**Hand-over after the visit to a facilities contractor**

The contractor cleans supermarkets, clinics and offices at night and can't find staff. They want an autonomous floor scrubber: it sweeps, scrubs and leaves the floor dry in one pass. We expect 4,000 a year. It is a middle-priced product, compared with a walk-behind machine plus wages, so cost counts but breakdowns cost more.

What they need:
- A scrubbed path of at least 350 mm, at 1 m/s or more.
- 15 L of clean water, 15 L of dirty water and 2.5 L of loose litter.
- 5 hours of normal scrubbing per charge.
- Aisles of 700 mm. Length up to 750 mm and height up to 800 mm while it cleans.
- No more than 70 kg dry, because it travels by van.
- Ramps of 8 degrees with water on board, and door thresholds of 20 mm.
- IP24. Floors are wet, with detergent and grit.
- Shoppers walk around it. Touching its front must stop it at under 20 N, and an emergency stop must hold it on the ramp.
- One person must be able to push a dead machine away, also up the ramp.
- Cleaners change and rinse the wearing parts without tools.

It must mate with the contractor's docking station, at the robot's back:
- two charging contacts, 90 mm apart and 450 mm high, up to 30 V and 20 A;
- fresh water 60 mm right of centre, 345 mm high;
- a 25 mm drain hose 60 mm left of centre, 338 mm high.

Some sites have no station, so filling, emptying and charging by hand must work too.

The maker is a sheet-metal and plastics shop that assembles its own machines. Its presses go up to 80 t, and its deburring drum takes no long parts.

The designer's answer:

**What the brief turns into**

I set a dry budget of 60 kg. With both tanks full that is 90 kg, or 883 N. On 8 degrees the slope pulls with 883 × sin 8° = 123 N. On wheels of 70 mm radius that takes 8.6 N m in all.

**1. Two tanks in a short body**

The clean tank is 208 mm deep. A second one behind it would bring the length to about 880 mm, against 750 allowed. So I stack them: clean water low, dirty water above, both behind a steel bulkhead. The stop button on top then stands at 695 mm. Battery and electronics go ahead of the bulkhead, where they stay dry and load the caster.

**2. Drive without filling the middle**

Two driven wheels and a front caster let it turn on the spot. Inboard geared motors about 130 mm long would leave 43 mm of the 303 mm between the wheel brackets. The squeegee's arm, which passes there, is 46 mm wide. Hub motors leave the middle free.

- Torque: 6 N m rated each, 12 together, against 8.6. At 164 rpm they give 1.2 m/s.
- Brakes: spring-applied, 8 N m each, 16 against 8.6. They close when power fails.
- Bearings: two 6002 per wheel, spaced evenly about the tread, carry about 220 N each. Their static rating is near 2.8 kN.
- Bracket: 441 N at 51 mm from the 6.35 mm web gives 22.5 N m. Over 91.5 mm of net width that is 37 MPa. A side force of 220 N at the floor adds 470 N per bearing and brings the bracket's bend to 92 MPa.
- Two anti-tip wheels sit 91 mm behind the axle, 21 mm off the floor, so they pass a 20 mm threshold until the tyres wear by 1 mm, and then must roll over it.

**3. A flat plate as backbone**

The frame is built on one 4.76 mm steel plate, 172 mm above the floor. A welded tube frame would need a jig and straightening. The water's 294 N over 303 mm gives 294 × 0.303 / 8 = 11 N m. Beside the middle window, less four screw holes, 66 mm of plate under the tank sees 45 MPa.

**4. Scrubbing and sweeping**

Two counter-rotating rollers, 64 by 400 mm, throw litter over the rear one into a bin. One 120 W motor drives both through a gear pair and two 2:1 toothed belts. A motor per roller would add 1.15 kg and another motor board. Each roller gets 0.64 N m at 900 rpm. Usual scrubbing, estimated at 60 W, needs 0.32 N m.

Four links keep the deck level while an actuator moves it 30 mm up and 10 mm down. It gives 750 N for a deck of about 70 N. Its upper pin floats 16 mm in slots, so the deck follows the floor. Small wheels carry the deck once the bristles are pressed in by 3 mm.

Rubber skirts close the deck's ends. Socket screws would need a tool, so five thumb screws hold the left skirt and five knurled nuts the right one. With the deck down they sit 22 mm above the floor, where fingers reach them from the side through a gap of at least 38 mm.

A side brush at the right front widens the swept path to about 500 mm.

**5. Drying in turns**

A straight squeegee lets water run off its ends in a bend. Mine is an arc of 490 mm radius and 576 mm chord, which leads water to a hose in the middle. It swings 9 degrees each way.

Two springs press it down with an estimated 70 N. Lifting it takes about 26 N m, springs stretched. The actuator gives 750 N × 59 mm = 44 N m. Open slots under two knobs let a snagged squeegee pull out, and let cleaners remove it by hand. Six thumb screws with knurled nuts then free its blades, where socket screws and hexagon nuts would need two tools.

**6. Suction on a plastic tank**

The fan pulls up to 15 kPa. On the dirty tank's roof, about 0.39 by 0.195 m, that is 1.1 kN. So its walls are 5 mm with vertical grooves, against 4 mm for the clean tank. The flat roof has no grooves; its sag and creep round the mouth have to be worked out. A float ball shuts the air off before water reaches the fan. Basket and float cage lift out under the lid.

**7. Five hours within 70 kg**

I estimate 255 W: fan 110, rollers 60, wheels 25, side brush and water 10, brakes and contactor 19, computer and sensors 31. Five hours need 1,275 Wh. Lead-acid at 35 Wh/kg would weigh 37 kg and bring the robot to 85 kg. A lithium iron phosphate pack of 25.6 V and 50 Ah holds 1,280 Wh in 12 kg.

**8. Seeing, touching, stopping**

A lidar looks out of a slot round the nose. Four cameras and twelve ultrasonic sensors cover what it misses. The bumper moves 5 mm on two springs of 0.47 N/mm, which push with 8 N at rest and 13 N at full stroke. Rubber buffers on the nose plate then take the knock. The stop button cuts the drives' contactor and both brake coils; the computer stays on.

**9. Pushing it by hand**

A bail folds round the top cover and locks when raised, with its grip about 930 mm high. The ramp takes 123 N, and the lowered tools of a dead machine drag as well, so I design the handle for 200 N. For twice that load at 0.27 m, each lock must hold 54 N m. Two locks of 30 N m would hold only 220 N, so mine are rated 55 N m. Their tangs, 14 by 4 mm, see 420 MPa and are of hardened steel. The rail's two slots, 30.5 mm apart, take 1.8 kN each, or 150 MPa on their edges. The price of fail-safe brakes is that both release levers must be thrown first. They also bar driving. Freed on a ramp it could run someone down, so a hold-to-release grip on the bail must work both levers.

**10. Cables and hoses**

- Wheel leads leave through the hollow axles, potted in silicone.
- Deck leads hang in a loop, with an in-line plug in the motor's lead.
- The leads of the dirty tank's level switch and the status light have drip loops before the control board.
- The suction hose's cuff sits below the drain valve, within reach from the rear.

**Making**

- Frame plates: laser cut, bent, powder coated or zinc plated. No tooling, and holes can still move.
- Eye brackets, hangers, hatch catches and lift towers: stamped within 80 t, then bent. The hanger needs most: about 350 mm of cut × 4.76 mm × 400 MPa = 670 kN, or 68 t.
- Guard, squeegee straps and comb strip: too long for the drum, so brushed before coating.
- Covers: injection moulded, 3 to 4 mm walls, most inside corners 1.5 mm. One slide forms the base cover's hatch opening; two form the front shell's flanks.
- Tanks: rotationally moulded, ports cut afterwards.
- Deck hood: aluminium extrusion, sawn to 406 mm. Screw channels and spray-bar seat come with the section.
- Wheel shells: die-cast aluminium, with bearing and magnet seats turned.
- Blades, skirts and foam gaskets: die cut.
- Bought: motor stators, brakes, caster, actuators, fan, pump, valves, battery, sensors, computer.

**Assembly and service**

1. Bolt brackets, pump, valve and wheels under the main plate; add the nose with caster and side-brush motor.
2. Hang the finished deck, then the squeegee arm with its springs.
3. Fit base cover, lidar liner, bumper and guard.
4. Fit battery, uprights, electronics shelf, bulkhead with fan and computer, and top rails.
5. Slide the tanks in from the rear and connect the hoses.
6. Fit front shell, rear cover, top cover, lid and handle; push on the side panels.
7. Add side brush, squeegee, litter bin and hatch.

For service, the magnetic hatch pulls off, the bin slides out, and two thumb screws free the rollers.

**Check against the brief**

- Path 350 mm: met, 400. Speed 1 m/s: met, 1.2.
- Water 15 + 15 L: met only to the roof, 15 and 16 L. Missed in use: the full sensor sits 15 mm below the clean tank's roof and stops filling near 14 L, and the float ball shuts off the dirty tank's suction about 24 mm below its roof, near 14.5 L. With sensor and float, the clean tank must grow 20 mm taller and the dirty one 15 mm, for about 15.4 L each. That leaves out the empty sensor, 14 mm above the clean tank's floor, which keeps back about 1 L, and the dirty tank's level switch, whose end hangs below the float's shut-off level; both must be worked into the tanks' growth. The drain valve then needs a neck at least 20 mm longer, to stay at 338 mm. Covers, screen and handle must rise with the tanks; how the tapering body takes that has to be worked out.
- Litter 2.5 L: missed. The bin holds 0.6 L to its lip and 1.1 L heaped; there is no more room between roller and wheels. Rollers and nose must move forward for a deeper bin, within 750 mm; how far has to be worked out.
- 5 hours: to be tested. By my estimate a new pack just reaches it, without reserve. An aged one won't, so a larger, heavier pack must be worked out. At full power, 490 W, it runs 2.6 hours.
- Aisle 700 mm: met for driving through, 622 over the guide rollers. It can't turn round there, as the side brush reaches 0.51 m from the axle's middle; its route must lead through or back out.
- Length 750 mm: met now, about 670 with side brush and raised squeegee; whether the deeper bin and the longer bumper stroke fit into the other 80 mm must be checked. Height 800 mm: met, 695, and about 755 with the taller tanks, empty sensor and level switch allowed for.
- Mass 70 kg: budget 60, to be weighed with the larger pack and the longer nose.
- Ramp 8 degrees: torque met with the tools raised, brakes' torque met, grip when wet to be tested. Stability missed with both tanks full: I estimate that it then leans on the anti-tip wheels when it starts uphill. The battery must move forward too; moments must show how far keeps the caster down.
- Threshold 20 mm: to be tested, rolling. From standstill it needs about all the tyres' grip, and the torque is missed: 441 N × 49 mm = 21.6 N m per wheel, against 15 at peak. So it must back off and take a run-up, whose speed has to be worked out.
- IP24: to be tested.
- Bumper under 20 N: it trips at no more than 13 N from the springs; guide friction to be tested. Missed for a touch at full speed: from 1.2 m/s it can't stop within 5 mm, so the rubber buffers then press harder. Near people a safety-rated scanner must slow it enough to stop within a longer stroke, on softer springs, as the present ones reach 20 N at 13 mm; speed and stroke have to be worked out.
- Pushing by hand: to be tested, on a ramp only with the brake grip. By their rating the locks hold 407 N, against the 400 N they must; the slope alone takes 123 N, and lowered tools add drag.
- Tool-free care: met for rollers, bin, squeegee, single blades, skirts, basket and float; whether the hand-tight screws and nuts stay tight is to be tested. Missed for side brush and toothed strip, which need tools, and for the deck wheels, whose socket screws must be reset for new rollers. The side brush must snap on, and the toothed strip must slide out sideways like the rollers; these fastenings, and deck wheels set by hand, have to be worked out.
- Docking positions: met, contacts 90 mm apart at 450, water 60 right at 345, drain 60 left at 338. Contacts: met, rated 30 V and 20 A. Hand filling, draining and charging: met, by filler neck, drain knob and flank socket.
- Cost: not costed; parts, tooling and labour at 4,000 a year must be added up before release.

The model that follows still lacks the changes that this list asks for; it can't be released without the brake grip, scanner, longer bumper stroke and battery move, nor without the taller tanks, deeper bin, larger pack and tool-free fastenings for side brush, toothed strip and deck wheels.

design.py (build123d, millimetres) builds the pieces and their assembly, and ends with product, the parts list, where each made piece names the folder of its shop programs. Its other words: bodies: what moves as one, the first standing still; joins: how the copies of a body hold; joints: a tree, each at 0 in the pose drawn; stops: copies that meet at the end of a range; loops: pins that close a linkage; couples: gears, screws, belts and cables; rolls: how it runs on the floor; springs: their two ends; cables: drawn only; order: each copy with the way it comes from, and how far; show: about six seconds of the product at work; along: threaded on before the wire is fixed; carries: the load of its use; yearly: how many are made in a year; spec: the ratings, loads, sizes and flows of such a product; drives: what moves each axis. Part 1 of 6:

FILE: design.py
"""Autonomous floor scrubber. z is up, the nose points to -y, the robot's left side is +x; the origin is on the floor under the drive axle."""

import functools
import math

from build123d import *


SIDES = (1, -1)
WALL, COVE = 3, 1.5  # moulded covers, and the radius of their inside corners
PILOT, BOSS, CLEAR = 2.7, 7, 4  # for 3.5 thread-forming screws
THIN, SHEET, PLATE, THICK, HEAVY = 1.21, 1.9, 3.04, 4.76, 6.35  # steel gauges
CLINCH, PIN_HOLE = {4: 5.4, 5: 6.4}, 6.2  # holes for self-clinching nuts and for the thread of a shoulder screw

# Upper body
BODY_Z0, BODY_Z1 = 222, 638
BODY_APEX, BODY_FLANK, BODY_REAR = -364, 256, 168
FRONT_LEAN, FLANK_LEAN, REAR_LEAN = 6.4, 4.4, 3.6
FRONT_SWEEP, FLANK_SWEEP = 10, 1.4
FRONT_R, CORNER_R0, CORNER_R1, REAR_R = 880, 90, 76, 120
SHELL_WALL, SHELL_END, SHELL_FOOT = 3.5, (40, 16), 157
SLOT_END, FOOT_START = -130, -68
SHELL_TOP, RIM_TAPE = BODY_Z1 - 1, (3, 1.5)  # the top cover laps over the shell's rim, and squeezes a foam tape by a third
SHELL_SCREWS = [(-26, z) for z in (260, 400, 550)]  # y, z on the flank
PANEL_PEGS, PEG_D, PEG_HOLE = [(6, 590), (-130, 480), (10, 380), (20, 205)], 6.4, 10  # the panels pull off their grommets
PANEL_PROUD, PANEL_WRAP, PANEL_BEVEL = 7, 100, 13
PANEL_EDGE = [(-108, 638, 38), (-192, 478, 60), (12, SHELL_FOOT, 48), (260, SHELL_FOOT), (260, 620), (88, 620, 10), (74, 638, 10)]
REAR_Z0, REAR_Z1 = 150, 612

# Windows and sensors in the shell
WINDOW_W, WINDOW_H, WINDOW_Z = 38, 156, 336
MIC_Z = 251
SONAR_Z, SONAR_PITCH, SONAR_D = 255, 32, 21
SONAR_PLATE = (88, 54, 16)
SONAR_FRONT_X, SONAR_FLANK_Y, SONAR_PANEL_Y = 150, -214, 68
FLAP, FLAP_Y, FLAP_Z = (72, 51, 12), -124, 257
SEAT = 1.6  # depth of the seats for plates and flaps
CAMERA_POST, CAMERA_BACK = (32, 45), 22

# Screen
SCREEN_AT, SCREEN_LEAN, SCREEN_DEPTH = (0, -342, 585), 25, 30
SCREEN_EDGE = [(-137, -97, 40), (137, -97, 40), (147, 95, 40), (-147, 95, 40)]
GLASS_INSET, GLASS_T, GASKET_T = 11.5, 1.8, 0.8
DISPLAY = (229, 149, 5)  # 10.1 inch module
GRIP_HALF, GRIP_DEPTH, GRIP_SCALLOP = 68, 12, 12
SCREEN_SCREWS, SCREEN_SPRUE = [(s * 122, v) for s in SIDES for v in (-55, 12)], (122, -22)

# Top
DECK_Z, TOP_Z, HANDLE_TOP = 639.5, 671, 674
HANDLE_W, HANDLE_PIVOT, HANDLE_HOLE, HANDLE_CAP, HANDLE_SWING = 31, (28, 657), 8.3, 14, 120
HANDLE_BACK = 3.5  # its front stands back, to swing clear of the screen
LOCK_X, LOCK_TANG, LOCK_SCREW = (200.5, 204.5), 14, (202.5, -22, 658)  # faces of the lock's sector, width of its tang, seat of its screw
LID_SEAM, LID_PIVOT, LID_CORNER, LID_PIN, LID_PIN_HOLE = -12, (9.5, 661.5), 57, 4, 4.3
LID_WASHER, LID_GRIP = 1.5, (60, 8)  # gap for the friction washers, and the notch for the fingers
TURRET_Y, TURRET_D, TURRET_Z = -127, 72, 688
STOP_Y, STOP_TOP, STOP_DEPTH, POWER_Y = -60, 695, 28, -237
TOP_SCREWS = [(s * 200, y) for s in SIDES for y in (-132, -80)]
HANDLE_REST = (194.6, 46, 73)  # inner face, front and rear of the handle's stops
RAIL_X, RAIL_Y, RAIL_LIP, RAIL_FORK = (157, 209), (-142, 74), (-56, 46, 570), (199.5, 603, 18)  # the lip's ends and foot; inner edge, underside and half width of the fork for the lock's tang
RAIL_SCREWS = [(-46, 618), (-22, 618), (-34, 581)]  # y, z on the flank
SERVICE, COLLAR, COLLAR_TAPE = [(-116, -9, 26), (134, -9, 26), (134, 125, 45), (-116, 125, 26)], (629, 90), (8, 10)  # the opening over the tanks; foot and rear end of its collar
EAR_X, EAR_SCREWS = 186, [(s * 168, HANDLE_PIVOT[0] + t * 13) for s in SIDES for t in SIDES]
LIGHT_SCREWS = [(s * 122, 124) for s in SIDES]

# Base
BASE_Z0, SHOULDER_Z, PLATEAU_Z = 45, 133, 175
BASE_PLAN = [(-14, -429, 1100), (246, -386, 104), (259, 166, 122), (-251, 166, 122), (-274, -393, 66)]
PLATEAU_PLAN = [(0, -370, 880), (244, -327, 90), (255, 163, 119), (-253, 163, 119), (-246, -327, 84)]
ARCH = [(-45, BASE_Z0 - 8), (-44, BASE_Z0 - 1), (-33, BASE_Z0 + 0.5, 8), (-27, 110, 38), (90, 127, 200), (220, 143), (220, BASE_Z0 - 8)]
HATCH_Y0, HATCH_Y1, HATCH_TOP = -289, -46, 127
BUMPER_TOP, BUMPER_PROUD, BUMPER_ENDS, BUMPER_TRAVEL = 88, 9, {1: -300, -1: -230}, 5
NOSE_WINDOW_AT, NOSE_WINDOW_LEAN, NOSE_WINDOW = (0, -385, 145), 48, (84, 22)
PROW = [(-45, -280, 30), (45, -280, 30), (241, -142, 25), (243, -20), (-243, -20), (-241, -142, 25)]
PROW_END = -72
LIDAR_Y, LIDAR_Z = -308, 188
LINER_SCREWS = [(s * x, y) for s in SIDES for x, y in ((70, -250), (232, -110))]
BASE_SCREWS, BASE_HOLE = [(s * 238, 30) for s in SIDES], 5.3  # the holes take up the scatter of the mouldings' shrinkage
LIDAR_SCREWS, NOSE_CAMERA_SCREWS = [(s * 32, LIDAR_Y) for s in SIDES], [(s * 58, -380) for s in SIDES]
LIDAR_SEAT, NOSE_CAMERA_SEAT, LINER_FOOT = 236, 122, 16
BASE_SPRUE, LINER_SPRUE = (0, PROW[0][1] + 11), (-20, PROW[0][1] + 8)  # on the liner's foot, where each has room in the other piece
REAR_SCREW_X, REAR_SCREW_Z = 100, (162, 388)
CONTACT_X, CONTACT_Z, CONTACT_NECK, FILL_AT = 45, 450, (11, 7), (-60, 345)  # docking face
DRAIN_Z, DRAIN_KNOB_Z, REAR_SLOTS = 338, 304, [(x, z) for x in (-76, 0, 76) for z in range(520, 570, 10)]
REAR_CAMERA_Z, REAR_SONAR_X, TANK_PLAY = 300, 110, 3  # the play is for the scatter of the tanks' heights

# Frame
MAIN_Z = 172  # top of the main plate
UNDER = MAIN_Z - THICK
BULKHEAD_Y, UPRIGHT_X, UPRIGHT_FRONT, FRAME_TOP = -62, 175, -150, DECK_Z - WALL
SHELF_Z, SHELF_FRONT = 392, -298
UPRIGHT_FOOT, UPRIGHT_BACK, UPRIGHT_SHELF = [(192, y) for y in (-135, -84)], [(192, z) for z in (230, 440, 600)], [(y, SHELF_Z - 16) for y in (-135, -86)]
SOCKET_X, SOCKET_SCREWS = 232, [(FLAP_Y + s * 14, 303) for s in SIDES]
NOSE_Z, NOSE_BACK, NOSE_REAR, NOSE_ARM = 72, 5.6, -304, (-254, -244)  # the plate's edge stands back from the base's outline; an arm runs on beside the deck
CHEEK_X, CHEEK_Y, CHEEK_ENDS = 80, -328, (-352, -276)
CHEEK_FOOT, CHEEK_HEAD = [(64, y) for y in (-340, -316)], [(64, y) for y in (-340, -316, -288)]
CASTER_Z, CASTER_SEAT, CASTER_FRONT = 84, (36, 48), -400  # the nose plate rises over the caster: height, half widths at top and foot, front edge
FOOT_HOLES, EYE_LEG, HANGER_LEG, TOWER_LEG, EYE_X = [(20, s * 8) for s in SIDES], 30, 89, 114, 20
HANGER_HALF, HANGER_TAIL, HANGER_HOLES = 20, 12, [(20, s * 12) for s in SIDES]  # half width, reach beyond the pin, and the foot's tapped holes
EYE_TAIL, EYE_END = 8.7, 5.8  # an eye is round about its pin: radius, and half width at its end
CATCH_LEG, MAGNET_DROP = 50, 18
GUIDE_X, GUIDE_Z, GUIDE_TAB, GUIDE_L, GUIDE_WASHER, GUIDE_FLANGE = 130, 60, -366, 30, 1.6, 2  # bumper guides
GUIDE_WALL = GUIDE_TAB + GUIDE_WASHER - GUIDE_L
GUIDE_SLEEVE, SLEEVE_HOLE = (8, 16, 1), 7.9  # a steel sleeve, pressed into the bumper's wall, takes the screw's shoulder: diameter, flange and its thickness
BUFFER, BUFFER_X, BUFFER_GIVE = (30, 6, 8), (-190, -88, 88, 190), 3.5  # rubber on the nose plate's edge ends the bumper's stroke: length, nose and lips
GUARD_X, GUARD_Y, GUARD_INSET = (-160, -60, 60, 160), ((-1, -252), (-1, -330), (1, -322)), 7  # the guard's posts along the front, and along the flanks
GUIDE_HOLE, GUIDE_PLAY = (13.2, 11.6), 1.2  # oval, as the bush's bore is, so that the bumper can give at one end only
SPRING_D, SPRING_WIRE, SPRING_L, SPRING_FREE = 15.6, 1, GUIDE_L - GUIDE_WASHER - PLATE - GUIDE_FLANGE, 32
BATTERY, BATTERY_Y, BATTERY_FEET = (260, 130, 200), -131, [(s * 141, y) for s in SIDES for y in (-176, -135)]
BATTERY_PLUG = (100, BATTERY_Y - BATTERY[1] / 2 - 20, 345)
CHARGE_PORTS, CHARGE_PLUG = {1: (-100, 256), -1: (-156, FLAP_Z)}, (16, 22, 16)  # y and z of the pack's ports for the dock and for the socket

# Wheels
WHEEL_D, WHEEL_X, TREAD = 140, (176, 231), (184, 228)  # inner and outer face of the hub; edges of the tyre
RIM_D, MAGNET_D, STATOR_D, WHEEL_SCREW_R = 124, 111, 99, 58.5
BRAKE_D, BRAKE_L, BRAKE_LEVER, BRAKE_SCREW_R, DOG_R, DOG_D = 84, 18, 30, 36, 26, 7  # the release lever points back and up
BRACKET_X = WHEEL_X[0] - BRAKE_L
WHEEL_SCREWS = [(BRACKET_X + x, s * 32) for x in (16, 34) for s in SIDES]
TIP_WHEEL, TIP_AT = (40, 15), (91, 41)  # the anti-tip wheels stand 21 off the floor, and so clear a step of 20
CASTER_Y, CASTER_TRAIL, CASTER_D = -334, 20, 65
CASTER_SCREWS = [(a * 24, CASTER_Y + b * 18) for a in SIDES for b in SIDES]

# Brush deck
DECK_HALF, DECK_FRONT, DECK_REAR, HOOD_Z, CHAMBER_Z, DECK_LIFT = 203, -272, -74, 73, 122, 30
DECK_DROP, DECK_FLOAT = 10, 16  # the deck follows the bristles' wear and dips of the floor, and floats in the slots of the towers
ROLLER_D, ROLLER_L, ROLLER_Y = 64, 400, (-233, -165)
MODULE, GEAR_TEETH, SMALL_TEETH, LARGE_TEETH, BELT_PITCH = 1.5, 32, 16, 32, 3
GEAR_Y, GEAR_Z = [sum(ROLLER_Y) / 2 - s * MODULE * GEAR_TEETH / 2 for s in SIDES], 102.9  # suits belts 216-3M
CASE_EDGE, CASE_DEPTH, CASE_POSTS = [(-257, 12, 14), (-141, 12, 14), (-141, 132, 26), (-257, 132, 26)], 28, [(-199, 44), (-199, 123)]
CASE_LUGS = [(y, z) for y in (CASE_EDGE[0][0] - 3.6, CASE_EDGE[1][0] + 3.6) for z in (40, 98)]
CASE_FOAM, COVER_Z = 3, CASE_DEPTH + 2  # the cover seats on posts and lugs, and squeezes its foam gasket by a third
PORTS = [(-276, 62), (-154.5, 111), (-82, 125)]  # screw channels of the hood
THROAT = [(-206, HOOD_Z), (-191.5, 88), (-167.5, 88), (-143, CHAMBER_Z)]  # the hood rises ahead of the rollers' nip, and turns the litter back over the rear roller
SPRAY_AT, SPRAY_END, SPRAY_TUBE, SPRAY_JETS = (-263.5, 60), 235, (8, 1), range(-175, 176, 50)
SKIRT_Y, SKIRT_Z, SKIRT_SCREWS, END_T = (-262, -88), (2, 27), [(ROLLER_Y[0] - 17 + 34 * k, 22) for k in range(5)], 7.94
COMB_Z, COMB_SCREWS, RUBBER_T = (8, 31), [(x, 26) for x in (-180, -50, 50, 180)], 2
COMB_NOTCH = (45, 10)  # the side brush sweeps under this end
DECK_WHEEL = (85, -294, 19)  # these carry the deck once the bristles are pressed in by 3
FORK_SCREW_Z, FORK_SET = 46, 6  # their forks are set up in slots as the bristles wear, to half their length
LINK_Y, LINK_Z, LIFT_Y = -258, (86, 120), -232
DECK_SCREWS = [(s * 62, LIFT_Y + t * 12) for s in SIDES for t in SIDES]
BIN, BIN_LIP, BIN_DRAINS = (-128, -78, 30, 117), 62, range(-180, 181, 40)  # y and z
BIN_SCOOP = (-140.5, 42, 58)  # its front wall leans out along the rear roller: how far, and between which heights
DECK_ACTUATOR, TAIL_ACTUATOR = 150, 130  # closed, eye to eye

# Side brush
BRUSH_AT, BRUSH_ARMS, BRUSH_SLOPE, BRUSH_TURN = (-205, -362), 8, 36, 21
TUFT_L, TUFT_BEND = 47, 20  # straight, the tufts would reach 6.5 below the floor, which bends them by so many degrees

# Squeegee; its heights count from the edge of the unbent blades
BLADE_R, BLADE_Y, BLADE_ANGLE, CHANNEL, BLADE_T = 490, 179, 36, 28, 3
CARRIER_Z, STRAP_Z, STRAP_SCREWS, STRAP_SCREW_Z = (14, 45.5), (14, 42), (-32, -16, -5, 5, 16, 32), 24
BLADE_TOP = CARRIER_Z[1] - WALL - COVE  # behind the straps, under the round of the carrier's eaves
GUIDE_ROLLER_AT, GUIDE_ROLLER_D, TAIL_WHEEL_AT, TAIL_WHEEL = (287, 88), 48, (268, 48), (25, 13)
TAIL_TIP, BLADE_BEND = 4.9, 2.5  # degrees that it stands raised; it lies level when its wheels carry, with the blades bent by so much all along
KNOB_X, SWING_Y, SWING_R, SWING = 75, 10, 36, 9  # the drive wheels leave no more swing
ARM_PIVOT, HORN, ARM_Z, TAIL_EYE_Y, TAIL_FLOAT = (-45, UNDER - HANGER_LEG), (0, UNDER - EYE_LEG), 48.8, 140, 17
PULL_X, PULL_Y, PULL_D, PULL_WIRE, PULL_FREE = 32, 32, 16, 2.2, 76  # two springs pull the horn back, and press the blades down with 70 N
TIP_SEAL, TIP_SEAL_TOP = 3.25, 36  # from the blades' ends

# Water and air
TANK_WALL, DIRTY_WALL, TANK_FRONT = 4, 5, BULKHEAD_Y + 4
CLEAN_TANK, DIRTY_TANK = (226, 150, 105, MAIN_Z, 370), (222, 141, 100, 373, 622)  # half width, rear, corner, bottom, top; 15 and 16 litres to the roof
DIRTY_TOP, GROOVES = (194, 137), (-138, -40, 40, 138)  # the dirty tank narrows with the shell, and clears the handle's locks
HOSE_AT, DRAIN_Y, OUTLET_AT, MOUTH_AT, MOUTH = (60, 72), 116, (-88, 124), (41, 56), (162, 104, 30)
SUCTION_D, SPIGOT_Z, CUFF = 25, 225, (34, 25)  # the hose's cuff goes on the standpipe below the drain valve, within reach from the rear: diameter and overlap
EXHAUST, HORN_END, HORN_SPIGOT = (29, 25), 455, 20  # the exhaust hose, and the fan's horn that it goes over
FILLER_AT, FILLER_D, FUNNEL_D, FUNNEL_Z = (-84, 93), 36, 52, (638, 654)
LEVEL_AT, FULL_AT, EMPTY_AT = (0, -28), (-12, 351), (-12, 190)
PIPE_MOUTH, FLOAT_AT, FLOAT_D, FLOAT_SEAT, FLOAT_RISE = (596, 613), (-20, 30), 30, 603, 30  # heights of the standpipe's outlet; the shut-off's ball and seat
FLOAT_REST = FLOAT_SEAT - math.sqrt(FLOAT_D**2 - 22**2) / 2 - FLOAT_RISE
G12, G34, G_PITCH = 20.96, 26.44, 1.814  # pipe threads G1/2 and G3/4
TRAY_SCREWS, TRAY_PILOT, TRAY_REAR = [(s * 219, 385) for s in SIDES], 3.1, 154
FAN_AT, FAN_SCREW_R, FAN_SEAL, EXHAUST_AT = (-88, 565), 55, (4, 16, 54), (-152, -103)  # the seal's ends and diameter
COOLER_AT, COOLER, COOLER_PITCH = (145, -272), (70, 15), 61.5  # the cooling air leaves over the bulkhead, inside the top cover's crown
PUMP_AT, PUMP_FEET, VALVE_AT, VALVE_FEET = (-88, 70), 26, (-88, -15), 22
PUMP_SCREWS = [(x + s * half, y) for (x, y), half in ((PUMP_AT, PUMP_FEET), (VALVE_AT, VALVE_FEET)) for s in SIDES]

# Electronics
BOARD_T, BOARD_Z = 1.6, SHELF_Z - SHEET + 8
MOTOR_BOARD, MOTOR_BOARDS = (76, 104), [(x, -213) for x in (-120, -38, 44)]
CONTROL_BOARD, CONTROL_AT = (190, 80), (5, -114)
CONTACTOR_AT, COMPUTER_AT = (128, -215), (85, 530)
COMPUTER_SCREWS = [(COMPUTER_AT[0] + a * 50, COMPUTER_AT[1] + b * 35) for a in SIDES for b in SIDES]
LOOM_HOLES, LOOM_SLOTS, LOOM_SLOT = [(s * 64, -209) for s in SIDES], [(s * 153, -72.5) for s in SIDES], (38, 16)
SHELF_HOLES, SHELF_HOLE_Y = (141, -134), -284
BULKHEAD_HOLES, SONAR_HOLE, SENSOR_HOLE, CAMERA_HOLE = [(142, 622), (217, 456)], (-231, 325), (231, FULL_AT[1]), (233, REAR_CAMERA_Z)
BOARD_PADS = [(CONTROL_AT[0] + u, CONTROL_AT[1] + s * 25) for u in (-45, 0, 45) for s in SIDES]
FUSE_BLOCK, FUSE_AT = (124, 30, 22), (52, -282)
FUSE_SCREWS = [(FUSE_AT[0] + s * 68, FUSE_AT[1]) for s in SIDES]
MOTOR_PLUGS = {"motor": (-11, -28), "supply": (18, -30), "bus in": (-12, 46), "bus out": (12, 46)}
CONTROL_PLUGS = {
    **{name: (-88, v) for name, v in (("side brush", -21), ("deck lift", -7), ("right bumper", 7), ("right brake", 21))},
    **{name: (88, v) for name, v in (("left bumper", -21), ("squeegee lift", -7), ("pump", 7), ("valve", 21))},
    **{name: (u, -34) for name, u in (("fan", -70), ("motor bus", -54), ("right sonars", -38), ("left sonars", -22), ("battery bus", -7), ("drives", 10), ("cooling", 26), ("key", 40), ("battery", 56), ("coil", 72))},
    **{name: (u, 34) for name, u in (("stop", -7), ("power", -22), ("left brake", 8), ("computer", 24), ("light", 42), ("level", 57), ("drain", 72))},
}


def tan(angle):
    return math.tan(math.radians(angle))


def polar(r, angle, centre=(0, 0)):
    return centre[0] + r * math.cos(math.radians(angle)), centre[1] + r * math.sin(math.radians(angle))


def facing(origin, normal, along=None):
    """A work plane; its x is level, unless given."""
    normal = Vector(normal).normalized()
    level = Vector(0, 0, 1).cross(normal)
    return Plane(origin, along or (level if level.length > 1e-6 else (1, 0, 0)), normal)


def moved(plane, x=0, y=0, z=0):
    return Plane(plane.from_local_coords((x, y, z)), plane.x_dir, plane.z_dir)


def reverse(plane):
    return Plane(plane.origin, plane.x_dir, -plane.z_dir)


def flat(x=0, y=0, z=0):
    return moved(Plane.XY, x, y, z)


def side(x=0, y=0, z=0):
    """The plane whose coordinates are y and z, and whose normal is +x."""
    return moved(Plane.YZ, y, z, x)


def across(x=0, y=0, z=0):
    """The plane whose coordinates are x and z, and whose normal is -y."""
    return moved(Plane.XZ, x, z, -y)


def rect(w, h, r=0, x=0, y=0):
    return span(x - w / 2, x + w / 2, y - h / 2, y + h / 2, r)


def span(x0, x1, y0, y1, r=0):
    return [(x0, y0, r), (x1, y0, r), (x1, y1, r), (x0, y1, r)]


def both(half):
    """A symmetric outline from the corners of its +x half."""
    return [*half, *((-c[0], *c[1:]) for c in reversed(half) if c[0])]


def outline(corners, grow=0, plane=Plane.XY):
    """A closed wire through corners (x, y) or (x, y, radius), moved outward by grow."""
    points = [Vector(c[0], c[1]) for c in corners]
    following = points[1:] + points[:1]
    hand = math.copysign(1, sum(a.cross(b).Z for a, b in zip(points, following)))
    ways = [(b - a).normalized() for a, b in zip(points, following)]
    bends = []
    for k, corner in enumerate(corners):
        a, b = ways[k - 1], ways[k]
        turn = math.atan2(a.cross(b).Z, a.dot(b))
        tip = points[k] + Vector(a.Y + b.Y, -a.X - b.X) * (hand * grow / (1 + a.dot(b)))
        r = max(corner[2] + grow * math.copysign(1, turn * hand), 0.2) if len(corner) > 2 and corner[2] else 0
        leg = r * math.tan(abs(turn) / 2)
        bends.append((tip - a * leg, tip + (b - a).normalized() * (r / math.cos(turn / 2) - r) if r else None, tip + b * leg))
    edges = []
    for (start, middle, end), (onward, _, _), way in zip(bends, bends[1:] + bends[:1], ways):
        assert (onward - end).dot(way) > -1e-5, f"the radii at {tuple(end)} overlap"
        if middle is not None:
            edges.append(Edge.make_three_point_arc(*map(plane.from_local_coords, (start, middle, end))))
        if (onward - end).length > 1e-5:
            edges.append(Edge.make_line(*map(plane.from_local_coords, (end, onward))))
    return Wire(edges)


def stack(corners, levels, plane=Plane.XY):
    """A ruled loft of one outline through levels (height, grow)."""
    return Solid.make_loft([outline(corners, grow, plane.offset(z)) for z, grow in levels], ruled=True)


def slab(corners, z0, z1, plane=Plane.XY, draft=0, grow=0):
    """An extrusion from z0 to z1 that narrows by its draft."""
    if draft:
        return stack(corners, [(z0, grow), (z1, grow - abs(z1 - z0) * tan(draft))], plane)
    return Solid.extrude(Face(outline(corners, grow, plane.offset(z0))), plane.z_dir * (z1 - z0))


def spun(profile, plane=Plane.XY):
    """A profile of corners (radius, height), revolved about the plane's normal."""
    return Solid.revolve(Face(outline(profile, 0, Plane(plane.origin, plane.x_dir, -plane.y_dir))), 360, Axis(plane.origin, plane.z_dir))


def rod(d, z0, z1, plane=Plane.XY, draft=0):
    """A round boss or hole, d across at z0, that narrows toward z1 by its draft."""
    return spun([(0, z0), (d / 2, z0), (d / 2 - abs(z1 - z0) * tan(draft), z1), (0, z1)], plane)


def cuboid(x0, x1, y0, y1, z0, z1):
    return slab(span(x0, x1, y0, y1), z0, z1)


def folded(path, t, z0, z1, plane=Plane.XY):
    """Sheet of thickness t on the left of a path, bent with an inside radius of t."""
    points = [Vector(*p) for p in path]
    ways = [(b - a).normalized() for a, b in zip(points, points[1:])]
    near, far = [], []
    for p, a, b in zip(points, ways[:1] + ways, ways + ways[-1:]):
        turn, q = a.cross(b).Z, p + Vector(-a.Y - b.Y, a.X + b.X) * (t / (1 + a.dot(b)))
        radii = (0, 0) if abs(turn) < 1e-9 else (2 * t, t) if turn > 0 else (t, 2 * t)
        near.append((p.X, p.Y, radii[0]))
        far.append((q.X, q.Y, radii[1]))
    return slab(near + far[::-1], z0, z1, plane)


def holes(d, places, plane=Plane.XY, z0=-10, z1=10):
    return [rod(d, z0, z1, moved(plane, *place)) for place in places]


def paired(places):
    return [(s * x, y) for s in SIDES for x, y in places]


def crowned(solid, radius, up=(0, 0, 1)):
    """The solid with its top edge rounded."""
    return solid.fillet(radius, solid.faces().sort_by(Axis((0, 0, 0), up))[-1].edges())


def blended(wall, feature, radius=COVE):
    """A wall and a feature that is sunk into it, as one solid with a rounded root."""
    whole = wall.fuse(feature)
    return whole.fillet(radius, new_edges(wall, feature, combined=whole))


def cut(*tools):
    add(list(tools), mode=Mode.SUBTRACT)


def join(*features):
    add(list(features))


def keep(room):
    add(room, mode=Mode.INTERSECT)


def blend(radius=COVE):
    """Rounds the corners that the last feature has made."""
    fillet(edges(Select.NEW), radius)


# ---------------------------------------------------------------- Skin


def body_plan(z):
    rise = z - BODY_Z0
    apex, half, rear = BODY_APEX + rise * tan(FRONT_LEAN), BODY_FLANK - rise * tan(FLANK_LEAN), BODY_REAR - rise * tan(REAR_LEAN)
    x = (half + apex * tan(FLANK_SWEEP)) / (1 - tan(FRONT_SWEEP) * tan(FLANK_SWEEP))
    corner = CORNER_R0 + (CORNER_R1 - CORNER_R0) * rise / (BODY_Z1 - BODY_Z0)
    return both([(0, apex, FRONT_R - rise * tan(FRONT_LEAN)), (x, apex + x * tan(FRONT_SWEEP), corner), (half + rear * tan(FLANK_SWEEP), rear, REAR_R)])


def body(grow=0, z0=140, z1=680):
    """The tapered upper body, from which shell, panels and rear cover are cut."""
    return Solid.make_loft([outline(body_plan(z), grow, flat(z=z)) for z in (z0, z1)], ruled=True)


def flank(s, y=0, z=BODY_Z0, out=0):
    """The plane of the left (1) or right (-1) flank at y and z."""
    x = BODY_FLANK - (z - BODY_Z0) * tan(FLANK_LEAN) + y * tan(FLANK_SWEEP)
    return facing((s * x, y, z), (s, -tan(FLANK_SWEEP), tan(FLANK_LEAN))).offset(out)


def front(x, z):
    """The plane that touches the body's front at x and z."""
    _, apex, r = body_plan(z)[0]
    centre, angle = apex + r / math.cos(math.radians(FRONT_SWEEP)), math.asin(x / r)
    return facing((x, centre - r * math.cos(angle), z), (math.sin(angle), -math.cos(angle), tan(FRONT_LEAN)))


def rear(x, z, out=0):
    return facing((x, BODY_REAR - (z - BODY_Z0) * tan(REAR_LEAN) + out, z), (0, 1, tan(REAR_LEAN)))


def abeam(plane):
    """The plane through the same point that faces straight to the side."""
    return facing(plane.origin, (math.copysign(1, plane.z_dir.X), 0, 0))


def ahead(plane):
    """The plane through the same point that faces straight ahead."""
    return facing(plane.origin, (0, -1, 0))


SCREEN = facing(SCREEN_AT, (0, -1, tan(SCREEN_LEAN)))
SHELL_SPRUE = across(0, -356, 506)  # a stub behind the screen
WINDOW = front(0, WINDOW_Z)
NOSE_PANE = facing(NOSE_WINDOW_AT, (0, -1, tan(NOSE_WINDOW_LEAN)))
FRONT_SONARS = [front(s * SONAR_FRONT_X, SONAR_Z) for s in SIDES]
FLANK_SONARS = {s: flank(s, SONAR_FLANK_Y, SONAR_Z) for s in SIDES}
PANEL_SONAR = flank(-1, SONAR_PANEL_Y, SONAR_Z + 3, PANEL_PROUD)
SONAR_SEATS = [*FRONT_SONARS, *FLANK_SONARS.values()]
PANEL_SOCKETS = [moved(PANEL_SONAR, s * SONAR_PITCH / 2, 0, -sunk) for s, sunk in zip(SIDES, (1.5, 9))]
PANEL_OUTLINE = [(y, (z - BODY_Z0) / math.cos(math.radians(FLANK_LEAN)), *r) for y, z, *r in PANEL_EDGE]
SONAR_PORT = rect(SONAR_PITCH + 32, 32, 15)
FLAP_PORT = rect(FLAP[0] - 16, FLAP[1] - 14, 8)


def seat(size, plane, draft=10):
    return stack(rect(*size), [(-SEAT, 0.3), (3, 0.3 + (3 + SEAT) * tan(draft))], plane)


def bulge(grow, ahead_by=0):
    """The swelling behind the screen, with the finger grip under it."""
    (x0, y0, r), _, _, _ = SCREEN_EDGE
    grip = [(-GRIP_HALF - 14, y0, 8), (-GRIP_HALF, y0 + GRIP_DEPTH, 8), (GRIP_HALF, y0 + GRIP_DEPTH, 8), (GRIP_HALF + 14, y0, 8)]
    return slab([SCREEN_EDGE[0], *grip, *SCREEN_EDGE[1:]], ahead_by - SCREEN_DEPTH + grow, -SCREEN_DEPTH - 75, SCREEN, -5, grow - 0.5 - ahead_by * tan(5))


def shell_hollow():
    return body(-SHELL_WALL, 130, 690).fuse(crowned(bulge(-SHELL_WALL), COVE, SCREEN.z_dir) & cuboid(-200, 200, -400, -275, 400, 612))


def front_shell_blank():
    """Moulded toward the front; the openings of the flanks come from side cores."""
    swelling = blended(body(-0.05, 400, 740), bulge(0, 40)).split(SCREEN.offset(-SCREEN_DEPTH), Keep.BOTTOM)
    with BuildPart() as shell:
        join(body(), swelling & cuboid(-200, 200, -400, -280, 420, 620))
        cut(shell_hollow())
        keep(slab([(-420, BODY_Z0), (SLOT_END, BODY_Z0, 22), (FOOT_START, SHELL_FOOT, 30), (SHELL_END[0], SHELL_FOOT), (SHELL_END[1], SHELL_TOP), (-420, SHELL_TOP)], -300, 300, side()))
        # upright window in a bevelled seat, camera bosses and microphone hole
        pane = rect(WINDOW_W, WINDOW_H, WINDOW_W / 2)
        join(stack(pane, [(-2, 7), (-5.5, 5)], WINDOW))
        cut(stack(pane, [(-3, 0.2), (1, 4.2)], WINDOW), slab(rect(26, 130, 12), 20, -20, ahead(WINDOW), 1), rod(3.5, 5, -9, ahead(front(0, MIC_Z)), 1))
        for s in SIDES:
            post = moved(ahead(WINDOW), s * CAMERA_POST[0], s * CAMERA_POST[1], -CAMERA_BACK)
            join(rod(BOSS, 0, 60, post, -0.6) & body(-1.5))
            cut(rod(PILOT, 0, 10, post, 0.5))
        for plane in FRONT_SONARS:
            cut(seat(SONAR_PLATE, plane, 16), slab(SONAR_PORT, 15, -15, ahead(plane), 1, 1))
        # screws, sprue and leads of the screen
        cut(rod(8, 8, -8, ahead(moved(SCREEN, *SCREEN_SPRUE, -SCREEN_DEPTH)), 1))
        for u, v in SCREEN_SCREWS:
            cut(slab(rect(4.4, 5.6, 2.2), 8, -8, ahead(moved(SCREEN, u, v, -SCREEN_DEPTH - SHELL_WALL / 2)), 1))
        cut(slab(rect(60, 24, 10), 15, -15, ahead(moved(SCREEN, 0, -20, -SCREEN_DEPTH)), 1))
        join(rod(6, 0, -12.2, SHELL_SPRUE, -2))
    return shell.part


def front_shell_cores(s):
    """What the side core forms in one flank: seats, ports and screw holes."""
    sonar, flap = FLANK_SONARS[s], flank(s, FLAP_Y, FLAP_Z)
    return [
        seat(SONAR_PLATE, sonar).fuse(slab(SONAR_PORT, 1, -8, abeam(sonar), 1, 0.6)),
        seat(FLAP, flap).fuse(slab(FLAP_PORT, 1, -8, abeam(flap), 1)),
        *(rod(5, 3, -6, abeam(flank(s, y, z)), 1) for y, z in SHELL_SCREWS),
        *(rod(11.5, 3, -6, abeam(flank(s, y, z)), 1) for y, z in RAIL_SCREWS),
        *(rod(PEG_HOLE + 0.2, 3, -6, abeam(flank(s, y, z)), 1) for y, z in PANEL_PEGS),
    ]


def make_front_shell():
    with BuildPart() as shell:
        join(front_shell_blank())
        cut(*front_shell_cores(1), *front_shell_cores(-1))
    return shell.part


@functools.cache
def make_left_panel():
    plane, edge = flank(1), PANEL_OUTLINE
    with BuildPart() as panel:
        join(stack(edge, [(-PANEL_WRAP, 1), (2.5, 0), (PANEL_PROUD + 1, -PANEL_BEVEL - 2)], plane))
        keep(body(PANEL_PROUD))
        cut(stack(edge, [(-PANEL_WRAP - 2, -1.8), (0, -2.8), (PANEL_PROUD - 2, -PANEL_BEVEL - 3)], plane) & body(PANEL_PROUD - WALL, 135, 685), body(0.3, 130, 690))
        for y, z in PANEL_PEGS:
            join(spun([(0, -8), (PEG_D / 2 - 0.8, -8), (PEG_D / 2 - 0.1, -6.5), (PEG_D / 2 + 0.1, PANEL_PROUD - 2), (0, PANEL_PROUD - 2)], flank(1, y, z)))
            cut(rod(3.4, -8, PANEL_PROUD - 2.5, flank(1, y, z), 0.7))
    return panel.part


def make_right_panel():
    with BuildPart() as panel:
        join(make_left_panel().mirror(Plane.YZ))
        cut(slab(rect(*SONAR_PLATE), -28, 3, PANEL_SONAR, -1, 0.3) - body(PANEL_PROUD - SEAT), slab(SONAR_PORT, -25, 3, PANEL_SONAR, -1))
    return panel.part


def make_panel_plate():
    """The sonar plate that follows the right panel round its corner."""
    with BuildPart() as plate:
        join(slab(rect(*SONAR_PLATE), -28, 12, PANEL_SONAR, 1) - body(PANEL_PROUD - SEAT))
        join(*(rod(SONAR_D + 6, -10, 9, socket, -1) for socket in PANEL_SOCKETS))
        blend(SEAT / 2)
        keep(body(PANEL_PROUD))
        cut(*(rod(SONAR_D + 0.02, -10, 9, socket, -0.7) for socket in PANEL_SOCKETS), slab(rect(9, 4, 0.9, 0, -SONAR_PLATE[1] / 2), -28, 3, PANEL_SONAR, -1))
    return plate.part


def make_sonar_plate():
    with BuildPart() as plate:
        join(slab(rect(*SONAR_PLATE), -SEAT, 0, draft=3))
        for s in SIDES:
            socket = flat(s * SONAR_PITCH / 2)
            join(rod(SONAR_D + 6.5, -SEAT / 2, -9, socket, 2))
            blend(SEAT / 2)
            cut(spun([(0, 0), (SONAR_D / 2 + 2, 0), (SONAR_D / 2 + 0.1, -2.5), (SONAR_D / 2 + 0.03, -9), (0, -9)], socket))
        cut(slab(rect(9, 4, 0.9, 0, -SONAR_PLATE[1] / 2), 0, -SEAT))
    return plate.part


def make_flank_flap():
    """A soft cover whose bead snaps into its port."""
    with BuildPart() as flap:
        join(slab(rect(*FLAP), -SEAT, 0, draft=3), stack(FLAP_PORT, [(-SEAT, -0.2), (-SHELL_WALL - 0.2, -0.25), (-SHELL_WALL - 0.9, 0.5), (-6.5, -0.4)]))
        cut(slab(FLAP_PORT, -6.5, -SEAT, draft=1, grow=-1.6), slab(rect(14, 5, 2, 0, -FLAP[1] / 2), 0, -SEAT))
    return flap.part


def make_front_window():
    with BuildPart() as pane:
        join(slab(rect(WINDOW_W, WINDOW_H, WINDOW_W / 2), 0, 2, draft=3))
    return pane.part


def make_nose_window():
    with BuildPart() as pane:
        join(slab(rect(*NOSE_WINDOW, NOSE_WINDOW[1] / 2), 0, 1.5, draft=3))
    return pane.part


def make_screen_housing():
    foot, back = SCREEN_EDGE[0][1], -SCREEN_DEPTH
    with BuildPart() as housing:
        join(stack(SCREEN_EDGE, [(-SCREEN_DEPTH, 0), (-4, -3), (0, -8)], SCREEN))
        # a rib behind the finger grip parts the hollow, and keeps the housing shut
        rib = both([(GRIP_HALF + 30, foot - 4), (GRIP_HALF + 14, foot + GRIP_DEPTH + 1, 8)])
        hollow = stack(SCREEN_EDGE, [(back - 1, -WALL), (-GLASS_T - GASKET_T - 2.7, -3 - WALL)], SCREEN)
        cut(*(crowned(pocket, COVE, SCREEN.z_dir) for pocket in (hollow - slab(rib, -4, back - 2, SCREEN, 0.5, 2.2), hollow & slab(rib, -4, back - 2, SCREEN, -0.5))))
        cut(slab(SCREEN_EDGE, -GLASS_T - GASKET_T, 1, SCREEN, -3, 1.05 - GLASS_INSET), slab(rect(DISPLAY[0] + 1, DISPLAY[1] + 1, 1), -7, 0, SCREEN, -1))
        # the back follows the shell; above it, it reaches toward the handle and leaves a wall behind the glass
        cut(Solid.make_loft([outline(body_plan(min(z, BODY_Z1 - 10)), gap, flat(z=z)) for z, gap in ((500, 0.4), (BODY_Z1 - 10, 0.4), (DECK_Z + 5, -0.5), (DECK_Z + 15, -2.8), (700, -2.8))], ruled=True))
        # the finger grip scallops the lower rim
        scallop = both([(GRIP_HALF + 24, back - 4), (GRIP_HALF - 4, back + GRIP_SCALLOP, 30)])
        cut(slab(scallop, -2, 6, facing(SCREEN.from_local_coords((0, foot, 0)), SCREEN.y_dir, -SCREEN.x_dir)))
        for u, v in SCREEN_SCREWS:
            post = moved(SCREEN, u, v, -SCREEN_DEPTH)
            join(rod(BOSS, 0, SCREEN_DEPTH - 4, post, -0.6))
            cut(rod(PILOT + 0.4, 0, SCREEN_DEPTH - 5, post, 0.6))
        # the stub of the sprue ends over a hole in the shell
        join(rod(3.2, back, -4, moved(SCREEN, *SCREEN_SPRUE), -1))
    return housing.part


TOP_PLAN = body_plan(DECK_Z)


def top_half(y):
    """Half the top's width at y."""
    return BODY_FLANK - (DECK_Z - BODY_Z0) * tan(FLANK_LEAN) + y * tan(FLANK_SWEEP)


def top_plan(end, r=0, back=0):
    """The top's outline ahead of y = end, its front set back."""
    return both([*((x, y + back, radius) for x, y, radius in TOP_PLAN[:2]), (top_half(end), end, r)])


def lock_slot(s, y, z0, z1, draft=0):
    """The way for the tang of a handle lock."""
    return slab(span(*sorted(s * x for x in LOCK_X), y - LOCK_TANG / 2, y + LOCK_TANG / 2), z0, z1, draft=draft, grow=0.15)


def handle_rest(s, grow=0):
    """A post under the lid's corner, whose slope the raised handle lies on."""
    x, y0, y1 = HANDLE_REST
    z0, z1 = DECK_Z - 0.5 + grow * 2, TOP_Z - WALL - 0.4 + grow
    slope = facing((0, *polar(HANDLE_TOP - HANDLE_PIVOT[1] - grow, 90 - HANDLE_SWING, HANDLE_PIVOT)), (0, *polar(1, 90 - HANDLE_SWING)))
    post = slab(span(s * x, s * BODY_FLANK, y0, y1), z0, z1, draft=1, grow=grow) & crowned(slab(TOP_PLAN, z0, z1, draft=3, grow=grow - 4.6), 12 + grow)
    return post.split(slope)


def make_top_cover():
    crown = top_plan(LID_SEAM + HANDLE_W + 0.5, HANDLE_W + 7.5)
    turret, well = flat(0, TURRET_Y), flat(0, STOP_Y)
    with BuildPart() as cover:
        join(slab(TOP_PLAN, BODY_Z1, DECK_Z, draft=2, grow=-0.1), slab(TOP_PLAN, BODY_Z1, FRAME_TOP, draft=2, grow=-SHELL_WALL - 0.6))
        join(crowned(slab(crown, DECK_Z - 1, TOP_Z, draft=1.5, grow=-HANDLE_W - 1), 4.5))
        blend()
        cut(crowned(slab(crown, DECK_Z - WALL - 1, TOP_Z - WALL, draft=1.5, grow=-HANDLE_W - 1 - WALL), 1.5))
        # camera turret, well of the stop button, power button
        join(spun([(0, TOP_Z - 1), (TURRET_D / 2 + 1.5, TOP_Z - 1), (TURRET_D / 2 - 1, TURRET_Z, 4), (0, TURRET_Z)], turret))
        blend()
        cut(crowned(rod(TURRET_D - 3.5, TOP_Z - WALL - 1, TURRET_Z - 3.5, turret, 8), COVE), rod(54, TURRET_Z - 1, TURRET_Z + 1, turret, -3), rod(16, TURRET_Z, TOP_Z, turret, 1))
        for s in SIDES:
            post = moved(turret, s * 20)
            join(rod(BOSS, TURRET_Z - 14, TURRET_Z - 3, post, -1))
            cut(rod(PILOT, TURRET_Z - 14, TURRET_Z - 5, post, 0.5))
        join(rod(58, TOP_Z - 1, TOP_Z - 8, well, 25))
        blend()
        cut(crowned(rod(52, TOP_Z + 0.5, TOP_Z - 5, well, 25), COVE, (0, 0, -1)), rod(22.4, TOP_Z, TOP_Z - 9, well), rod(19.3, TOP_Z + 1, TOP_Z - 4, flat(0, POWER_Y)))
        # service opening over the dirty tank and the filler; its collar keeps rinsing water from the front and the sides
        collar = blended(slab(SERVICE, FRAME_TOP, FRAME_TOP + 1, grow=WALL + 2), slab(SERVICE, FRAME_TOP + 0.5, COLLAR[0], draft=1, grow=WALL))
        join(collar & slab(span(-300, 300, -100, COLLAR[1]), FRAME_TOP + 2, COLLAR[0] - 1, draft=1))
        cut(slab(SERVICE, COLLAR[0] - 1, DECK_Z + 1, draft=1), *(lock_slot(s, HANDLE_PIVOT[0], DECK_Z - 4, DECK_Z + 1, -2) for s in SIDES))
        cut(*holes(4.4, TOP_SCREWS + LIGHT_SCREWS, flat(z=DECK_Z), -4, 1), *holes(5.5, EAR_SCREWS, flat(z=DECK_Z), -4, 1))
        # the handle's stops stand over the rails
        for s in SIDES:
            join(handle_rest(s))
            blend()
            pocket = handle_rest(s, -2.7)
            cut(pocket.fillet(1.2, [edge for edge in pocket.edges() if edge.center().Z > DECK_Z]))
    return cover.part


def tape(corners, outer, width, z0, z1, end):
    """Foam tape along an outline, ahead of y = end."""
    with BuildPart() as strip:
        join(slab(corners, z0, z1, grow=outer))
        cut(slab(corners, z0 - 1, z1 + 1, grow=outer - width), cuboid(-300, 300, end, 300, z0 - 1, z1 + 1))
    return strip.part


def make_rim_tape():
    width, t = RIM_TAPE
    return tape(TOP_PLAN, -0.2, width, BODY_Z1 - t, BODY_Z1, SHELL_END[1] - 1)


def make_collar_tape():
    (width, t), (z, end) = COLLAR_TAPE, COLLAR
    return tape(SERVICE, width - 3, width, z - t, z, end)


def handle_blank():
    y, z = HANDLE_PIVOT
    end, radius = y + 40, z - DECK_Z - 0.2
    with BuildPart() as handle:
        join(crowned(slab(top_plan(end + 30, back=HANDLE_BACK), DECK_Z, HANDLE_TOP, draft=3), 14))
        cut(stack(top_plan(end + 90), [(DECK_Z - 1, 1.8 - HANDLE_W), (DECK_Z + 0.8, -HANDLE_W), (HANDLE_TOP - 3, 0.8 - HANDLE_W), (HANDLE_TOP + 1, 4.8 - HANDLE_W)]))
        keep(slab([(-400, DECK_Z - 5), (y - 12, DECK_Z - 5), (y - 12, z - radius), (y + radius, z - radius, radius - 0.3), (y + radius, z + radius, radius - 0.3), (-400, z + radius)], -300, 300, side()))
        channel = crowned(slab(top_plan(end + 30, back=HANDLE_BACK), DECK_Z - 1, HANDLE_TOP - WALL, draft=3, grow=-WALL), 9)
        channel &= slab([(-400, DECK_Z - 5), (y + radius - WALL + 0.6, DECK_Z - 5), (y + radius - WALL, z + radius - 2, 13), (-400, z + radius - 2)], -300, 300, side())
        inner_wall = slab(top_plan(end + 90), DECK_Z - 2, HANDLE_TOP - 2, draft=-1.5, grow=WALL - HANDLE_W)
        cut(channel - blended(slab(top_plan(end + 90), HANDLE_TOP - WALL, HANDLE_TOP), inner_wall))
        # slits that pass the locks' tangs, and bosses for the locks' screws
        for s in SIDES:
            boss = flat(s * LOCK_SCREW[0], LOCK_SCREW[1])
            cut(slab(span(*sorted(s * x for x in LOCK_X), y + 7, end), DECK_Z - 1, HANDLE_TOP + 1, draft=0.7, grow=0.9))
            join(rod(BOSS, LOCK_SCREW[2], HANDLE_TOP - 2, boss, -1))
            cut(rod(PILOT + 0.1, LOCK_SCREW[2], HANDLE_TOP - WALL, boss, 0.5))
    return handle.part


def make_handle():
    with BuildPart() as handle:
        join(handle_blank())
        cut(rod(HANDLE_HOLE, -300, 300, side(0, *HANDLE_PIVOT)), *(rod(HANDLE_CAP, s * (EAR_X + 22), s * 300, side(0, *HANDLE_PIVOT)) for s in SIDES))
    return handle.part

def tank_lid_blank():
    neck = top_half(0) - HANDLE_W - 1.5
    plan = lambda corner: both([(neck, LID_SEAM - 30), (neck + 1.2, corner), (BODY_FLANK, corner), (BODY_FLANK, BODY_REAR)])
    (y, z), (y0, z0) = HANDLE_PIVOT, LID_PIVOT
    with BuildPart() as lid:
        join(crowned(slab(TOP_PLAN, DECK_Z, TOP_Z, draft=3), 16))
        keep(slab(plan(LID_CORNER), DECK_Z - 1, TOP_Z + 1, draft=1, grow=0.5))
        cut(crowned(slab(TOP_PLAN, DECK_Z - 1, TOP_Z - WALL, draft=3, grow=-WALL), 13) & slab(plan(LID_CORNER - 5), DECK_Z - 2, TOP_Z, draft=1, grow=1 - WALL))
        # leaning ends of the side walls, pads round the pins, and the notch for the fingers
        cut(slab(span(-neck - 8, neck + 8, LID_CORNER - 5.5, LID_CORNER + 9), DECK_Z - 1, TOP_Z - WALL, draft=3.5))
        for s in SIDES:
            join(slab(span(*sorted((s * (EAR_X + LID_WASHER + 0.1), s * (neck - 1.2))), y0 - 6, y0 + 6), z0 - 6, TOP_Z - 1, draft=-0.6))
        cut(slab(both([(LID_GRIP[0] / 2 + 2, DECK_Z - 1), (LID_GRIP[0] / 2, DECK_Z + LID_GRIP[1], 5)]), -BODY_REAR, -120, across()))
        # a notch over the handle's screws, the lugs for the pins, and the lip that swings down against the ears
        hinge_side = [(y + 8, DECK_Z - 5), (y + 6, z + 6, 5), (y - 6, z + 6, 4), (y0 + 6, z0 - 9, 6), (y0 - 5, z0 - 9, 6), (LID_SEAM + 3, TOP_Z - WALL - 0.3)]
        cut(slab([(-400, DECK_Z - 5), *hinge_side, (LID_SEAM + 3, TOP_Z + 2), (-400, TOP_Z + 2)], -300, 300, side()))
    return lid.part


def make_tank_lid():
    with BuildPart() as lid:
        join(tank_lid_blank())
        cut(rod(LID_PIN_HOLE, -300, 300, side(0, *LID_PIVOT)))
    return lid.part


def make_status_light():
    with BuildPart() as light:
        join(body(0, REAR_Z1 + 0.3, BODY_Z1))
        cut(crowned(body(-2.5, REAR_Z1 - 8, FRAME_TOP - 2.5), 1.2), slab(TOP_PLAN, FRAME_TOP, BODY_Z1 + 1, draft=-2, grow=-2.5), slab(TOP_PLAN, FRAME_TOP - 4, FRAME_TOP + 1, draft=-2, grow=-26))
        panel = slab(PANEL_OUTLINE, -PANEL_WRAP - 60, 9, flank(1), grow=1.3)
        cut(slab(span(-300, 300, -400, 76), REAR_Z1 - 9, BODY_Z1 + 1, draft=-1), panel, panel.mirror(Plane.YZ))
        join(*(rod(BOSS + 0.5, FRAME_TOP - 1, FRAME_TOP - 12.5, flat(*at), 1) for at in LIGHT_SCREWS))
        cut(*(rod(PILOT + 0.35, FRAME_TOP, FRAME_TOP - 11, flat(*at), 0.5) for at in LIGHT_SCREWS))
    return light.part


def base_rear(z):
    """How far back the base's band stands at z."""
    return BASE_PLAN[2][1] + (PLATEAU_PLAN[2][1] - BASE_PLAN[2][1]) * (z - SHOULDER_Z) / (PLATEAU_Z - SHOULDER_Z)


REAR_SEATS = [facing((s * REAR_SCREW_X, y, z), (0, 1, 0)) for y, z in zip((base_rear(REAR_SCREW_Z[0] - 6.5), TRAY_REAR - 0.3), REAR_SCREW_Z) for s in SIDES]
CONTACTS = [rear(s * CONTACT_X, CONTACT_Z, PANEL_PROUD) for s in SIDES]
FILL = facing(rear(*FILL_AT, PANEL_PROUD + 2).origin, (0, 1, 0))
REAR_CAMERA = facing(rear(0, REAR_CAMERA_Z, PANEL_PROUD + 2).origin, (0, 1, 0))
REAR_SONARS = [facing(rear(s * REAR_SONAR_X, SONAR_Z, PANEL_PROUD + 1).origin, (0, 1, 0)) for s in SIDES]


def make_rear_cover():
    """Carries the docking face, and the camera and sonars that watch while the robot reverses."""
    with BuildPart() as cover:
        join(body(PANEL_PROUD, REAR_Z0, REAR_Z1))
        cut(body(PANEL_PROUD - WALL, REAR_Z0 - 2, REAR_Z1 - 2.5), body(-2, REAR_Z1 - 3, REAR_Z1 + 1), cuboid(-300, 300, -400, 100, 100, 700))
        # its ends fall back by 4 degrees behind the seams with the panels
        for s in SIDES:
            end = flank(s, BODY_REAR + PANEL_PROUD - WALL, out=-PANEL_WRAP - 0.7)
            cut(slab(rect(900, 1200), 0, 140, end).rotate(Axis(end.origin, end.z_dir.cross(rear(0, 0).z_dir)), -4))
        cut(slab([(90, REAR_Z1), (170, REAR_Z1 - 80 * tan(0.7)), (170, REAR_Z1 + 5), (90, REAR_Z1 + 5)], -300, 300, side()))
        # the screws into the tank tray stand in slots
        for plane, play in zip(REAR_SEATS, (1, 1, TANK_PLAY, TANK_PLAY)):
            well = lambda d, z0, z1, draft: slab(oval(d, d + 2 * play), z0, z1, plane, draft)
            join(well(12.5, 0, 30, -2).split(rear(0, BODY_Z0, PANEL_PROUD - 1), Keep.BOTTOM))
            cut(well(8, 2.5, 30, -2), well(CLEAR, -1, 3, -1))
        join(rod(36, 0, -3.3, FILL, -2), rod(38.5, 0, -3.3, REAR_CAMERA, -2), *(rod(SONAR_D + 6, -2.6, -10, plane, 2) for plane in REAR_SONARS))
        cut(rod(32.5, -WALL, -9, REAR_CAMERA, -2), rod(22.5, 1, -9, REAR_CAMERA, 0.5), *(rod(SONAR_D + 0.06, -10, 2, plane, -0.7) for plane in REAR_SONARS))
        cut(rod(30, -WALL, -9, FILL, -2), rod(20.5, 1, -9, FILL, 0.5), *(rod(d, 180, 150, facing((HOSE_AT[0], 0, z), (0, 1, 0)), 0.5) for d, z in ((28, DRAIN_Z), (22, DRAIN_KNOB_Z))))
        cut(*(slab(rect(*CONTACT_NECK, 1), 2, -6, facing(plane.origin, (0, 1, 0)), 0.7, 0.35) for plane in CONTACTS))
        # cooling slots
        cut(*(slab(rect(70, 4, 1.6), 165, 145, facing((x, 0, z), (0, 1, 0)), 1) for x, z in REAR_SLOTS))
    return cover.part


def base_body(grow=0):
    """Upright walls, a rounded shoulder, and a slope that runs out into the plateau."""
    between = lambda t: [tuple(a + (b - a) * t for a, b in zip(low, high)) for low, high in zip(BASE_PLAN, PLATEAU_PLAN)]
    rise, knee = PLATEAU_Z - SHOULDER_Z, SHOULDER_Z + grow * 0.7
    if grow:
        levels = [(0, grow + (SHOULDER_Z - BASE_Z0 - grow) * tan(1), BASE_Z0 + grow), (0, grow, knee - COVE), (0.02, grow, knee + 0.02 * rise), (1, grow * 0.9, PLATEAU_Z - WALL)]
    else:
        levels = [(0, (SHOULDER_Z - BASE_Z0) * tan(1), BASE_Z0), (0, 4 * tan(1), SHOULDER_Z - 4), (0.015, 0, SHOULDER_Z - 0.6), (0.06, 0, SHOULDER_Z + 0.06 * rise), (0.93, 0, SHOULDER_Z + 0.93 * rise), (1.06, 0, PLATEAU_Z)]
    return Solid.make_loft([outline(between(t), out, flat(z=z)) for t, out, z in levels], ruled=True)
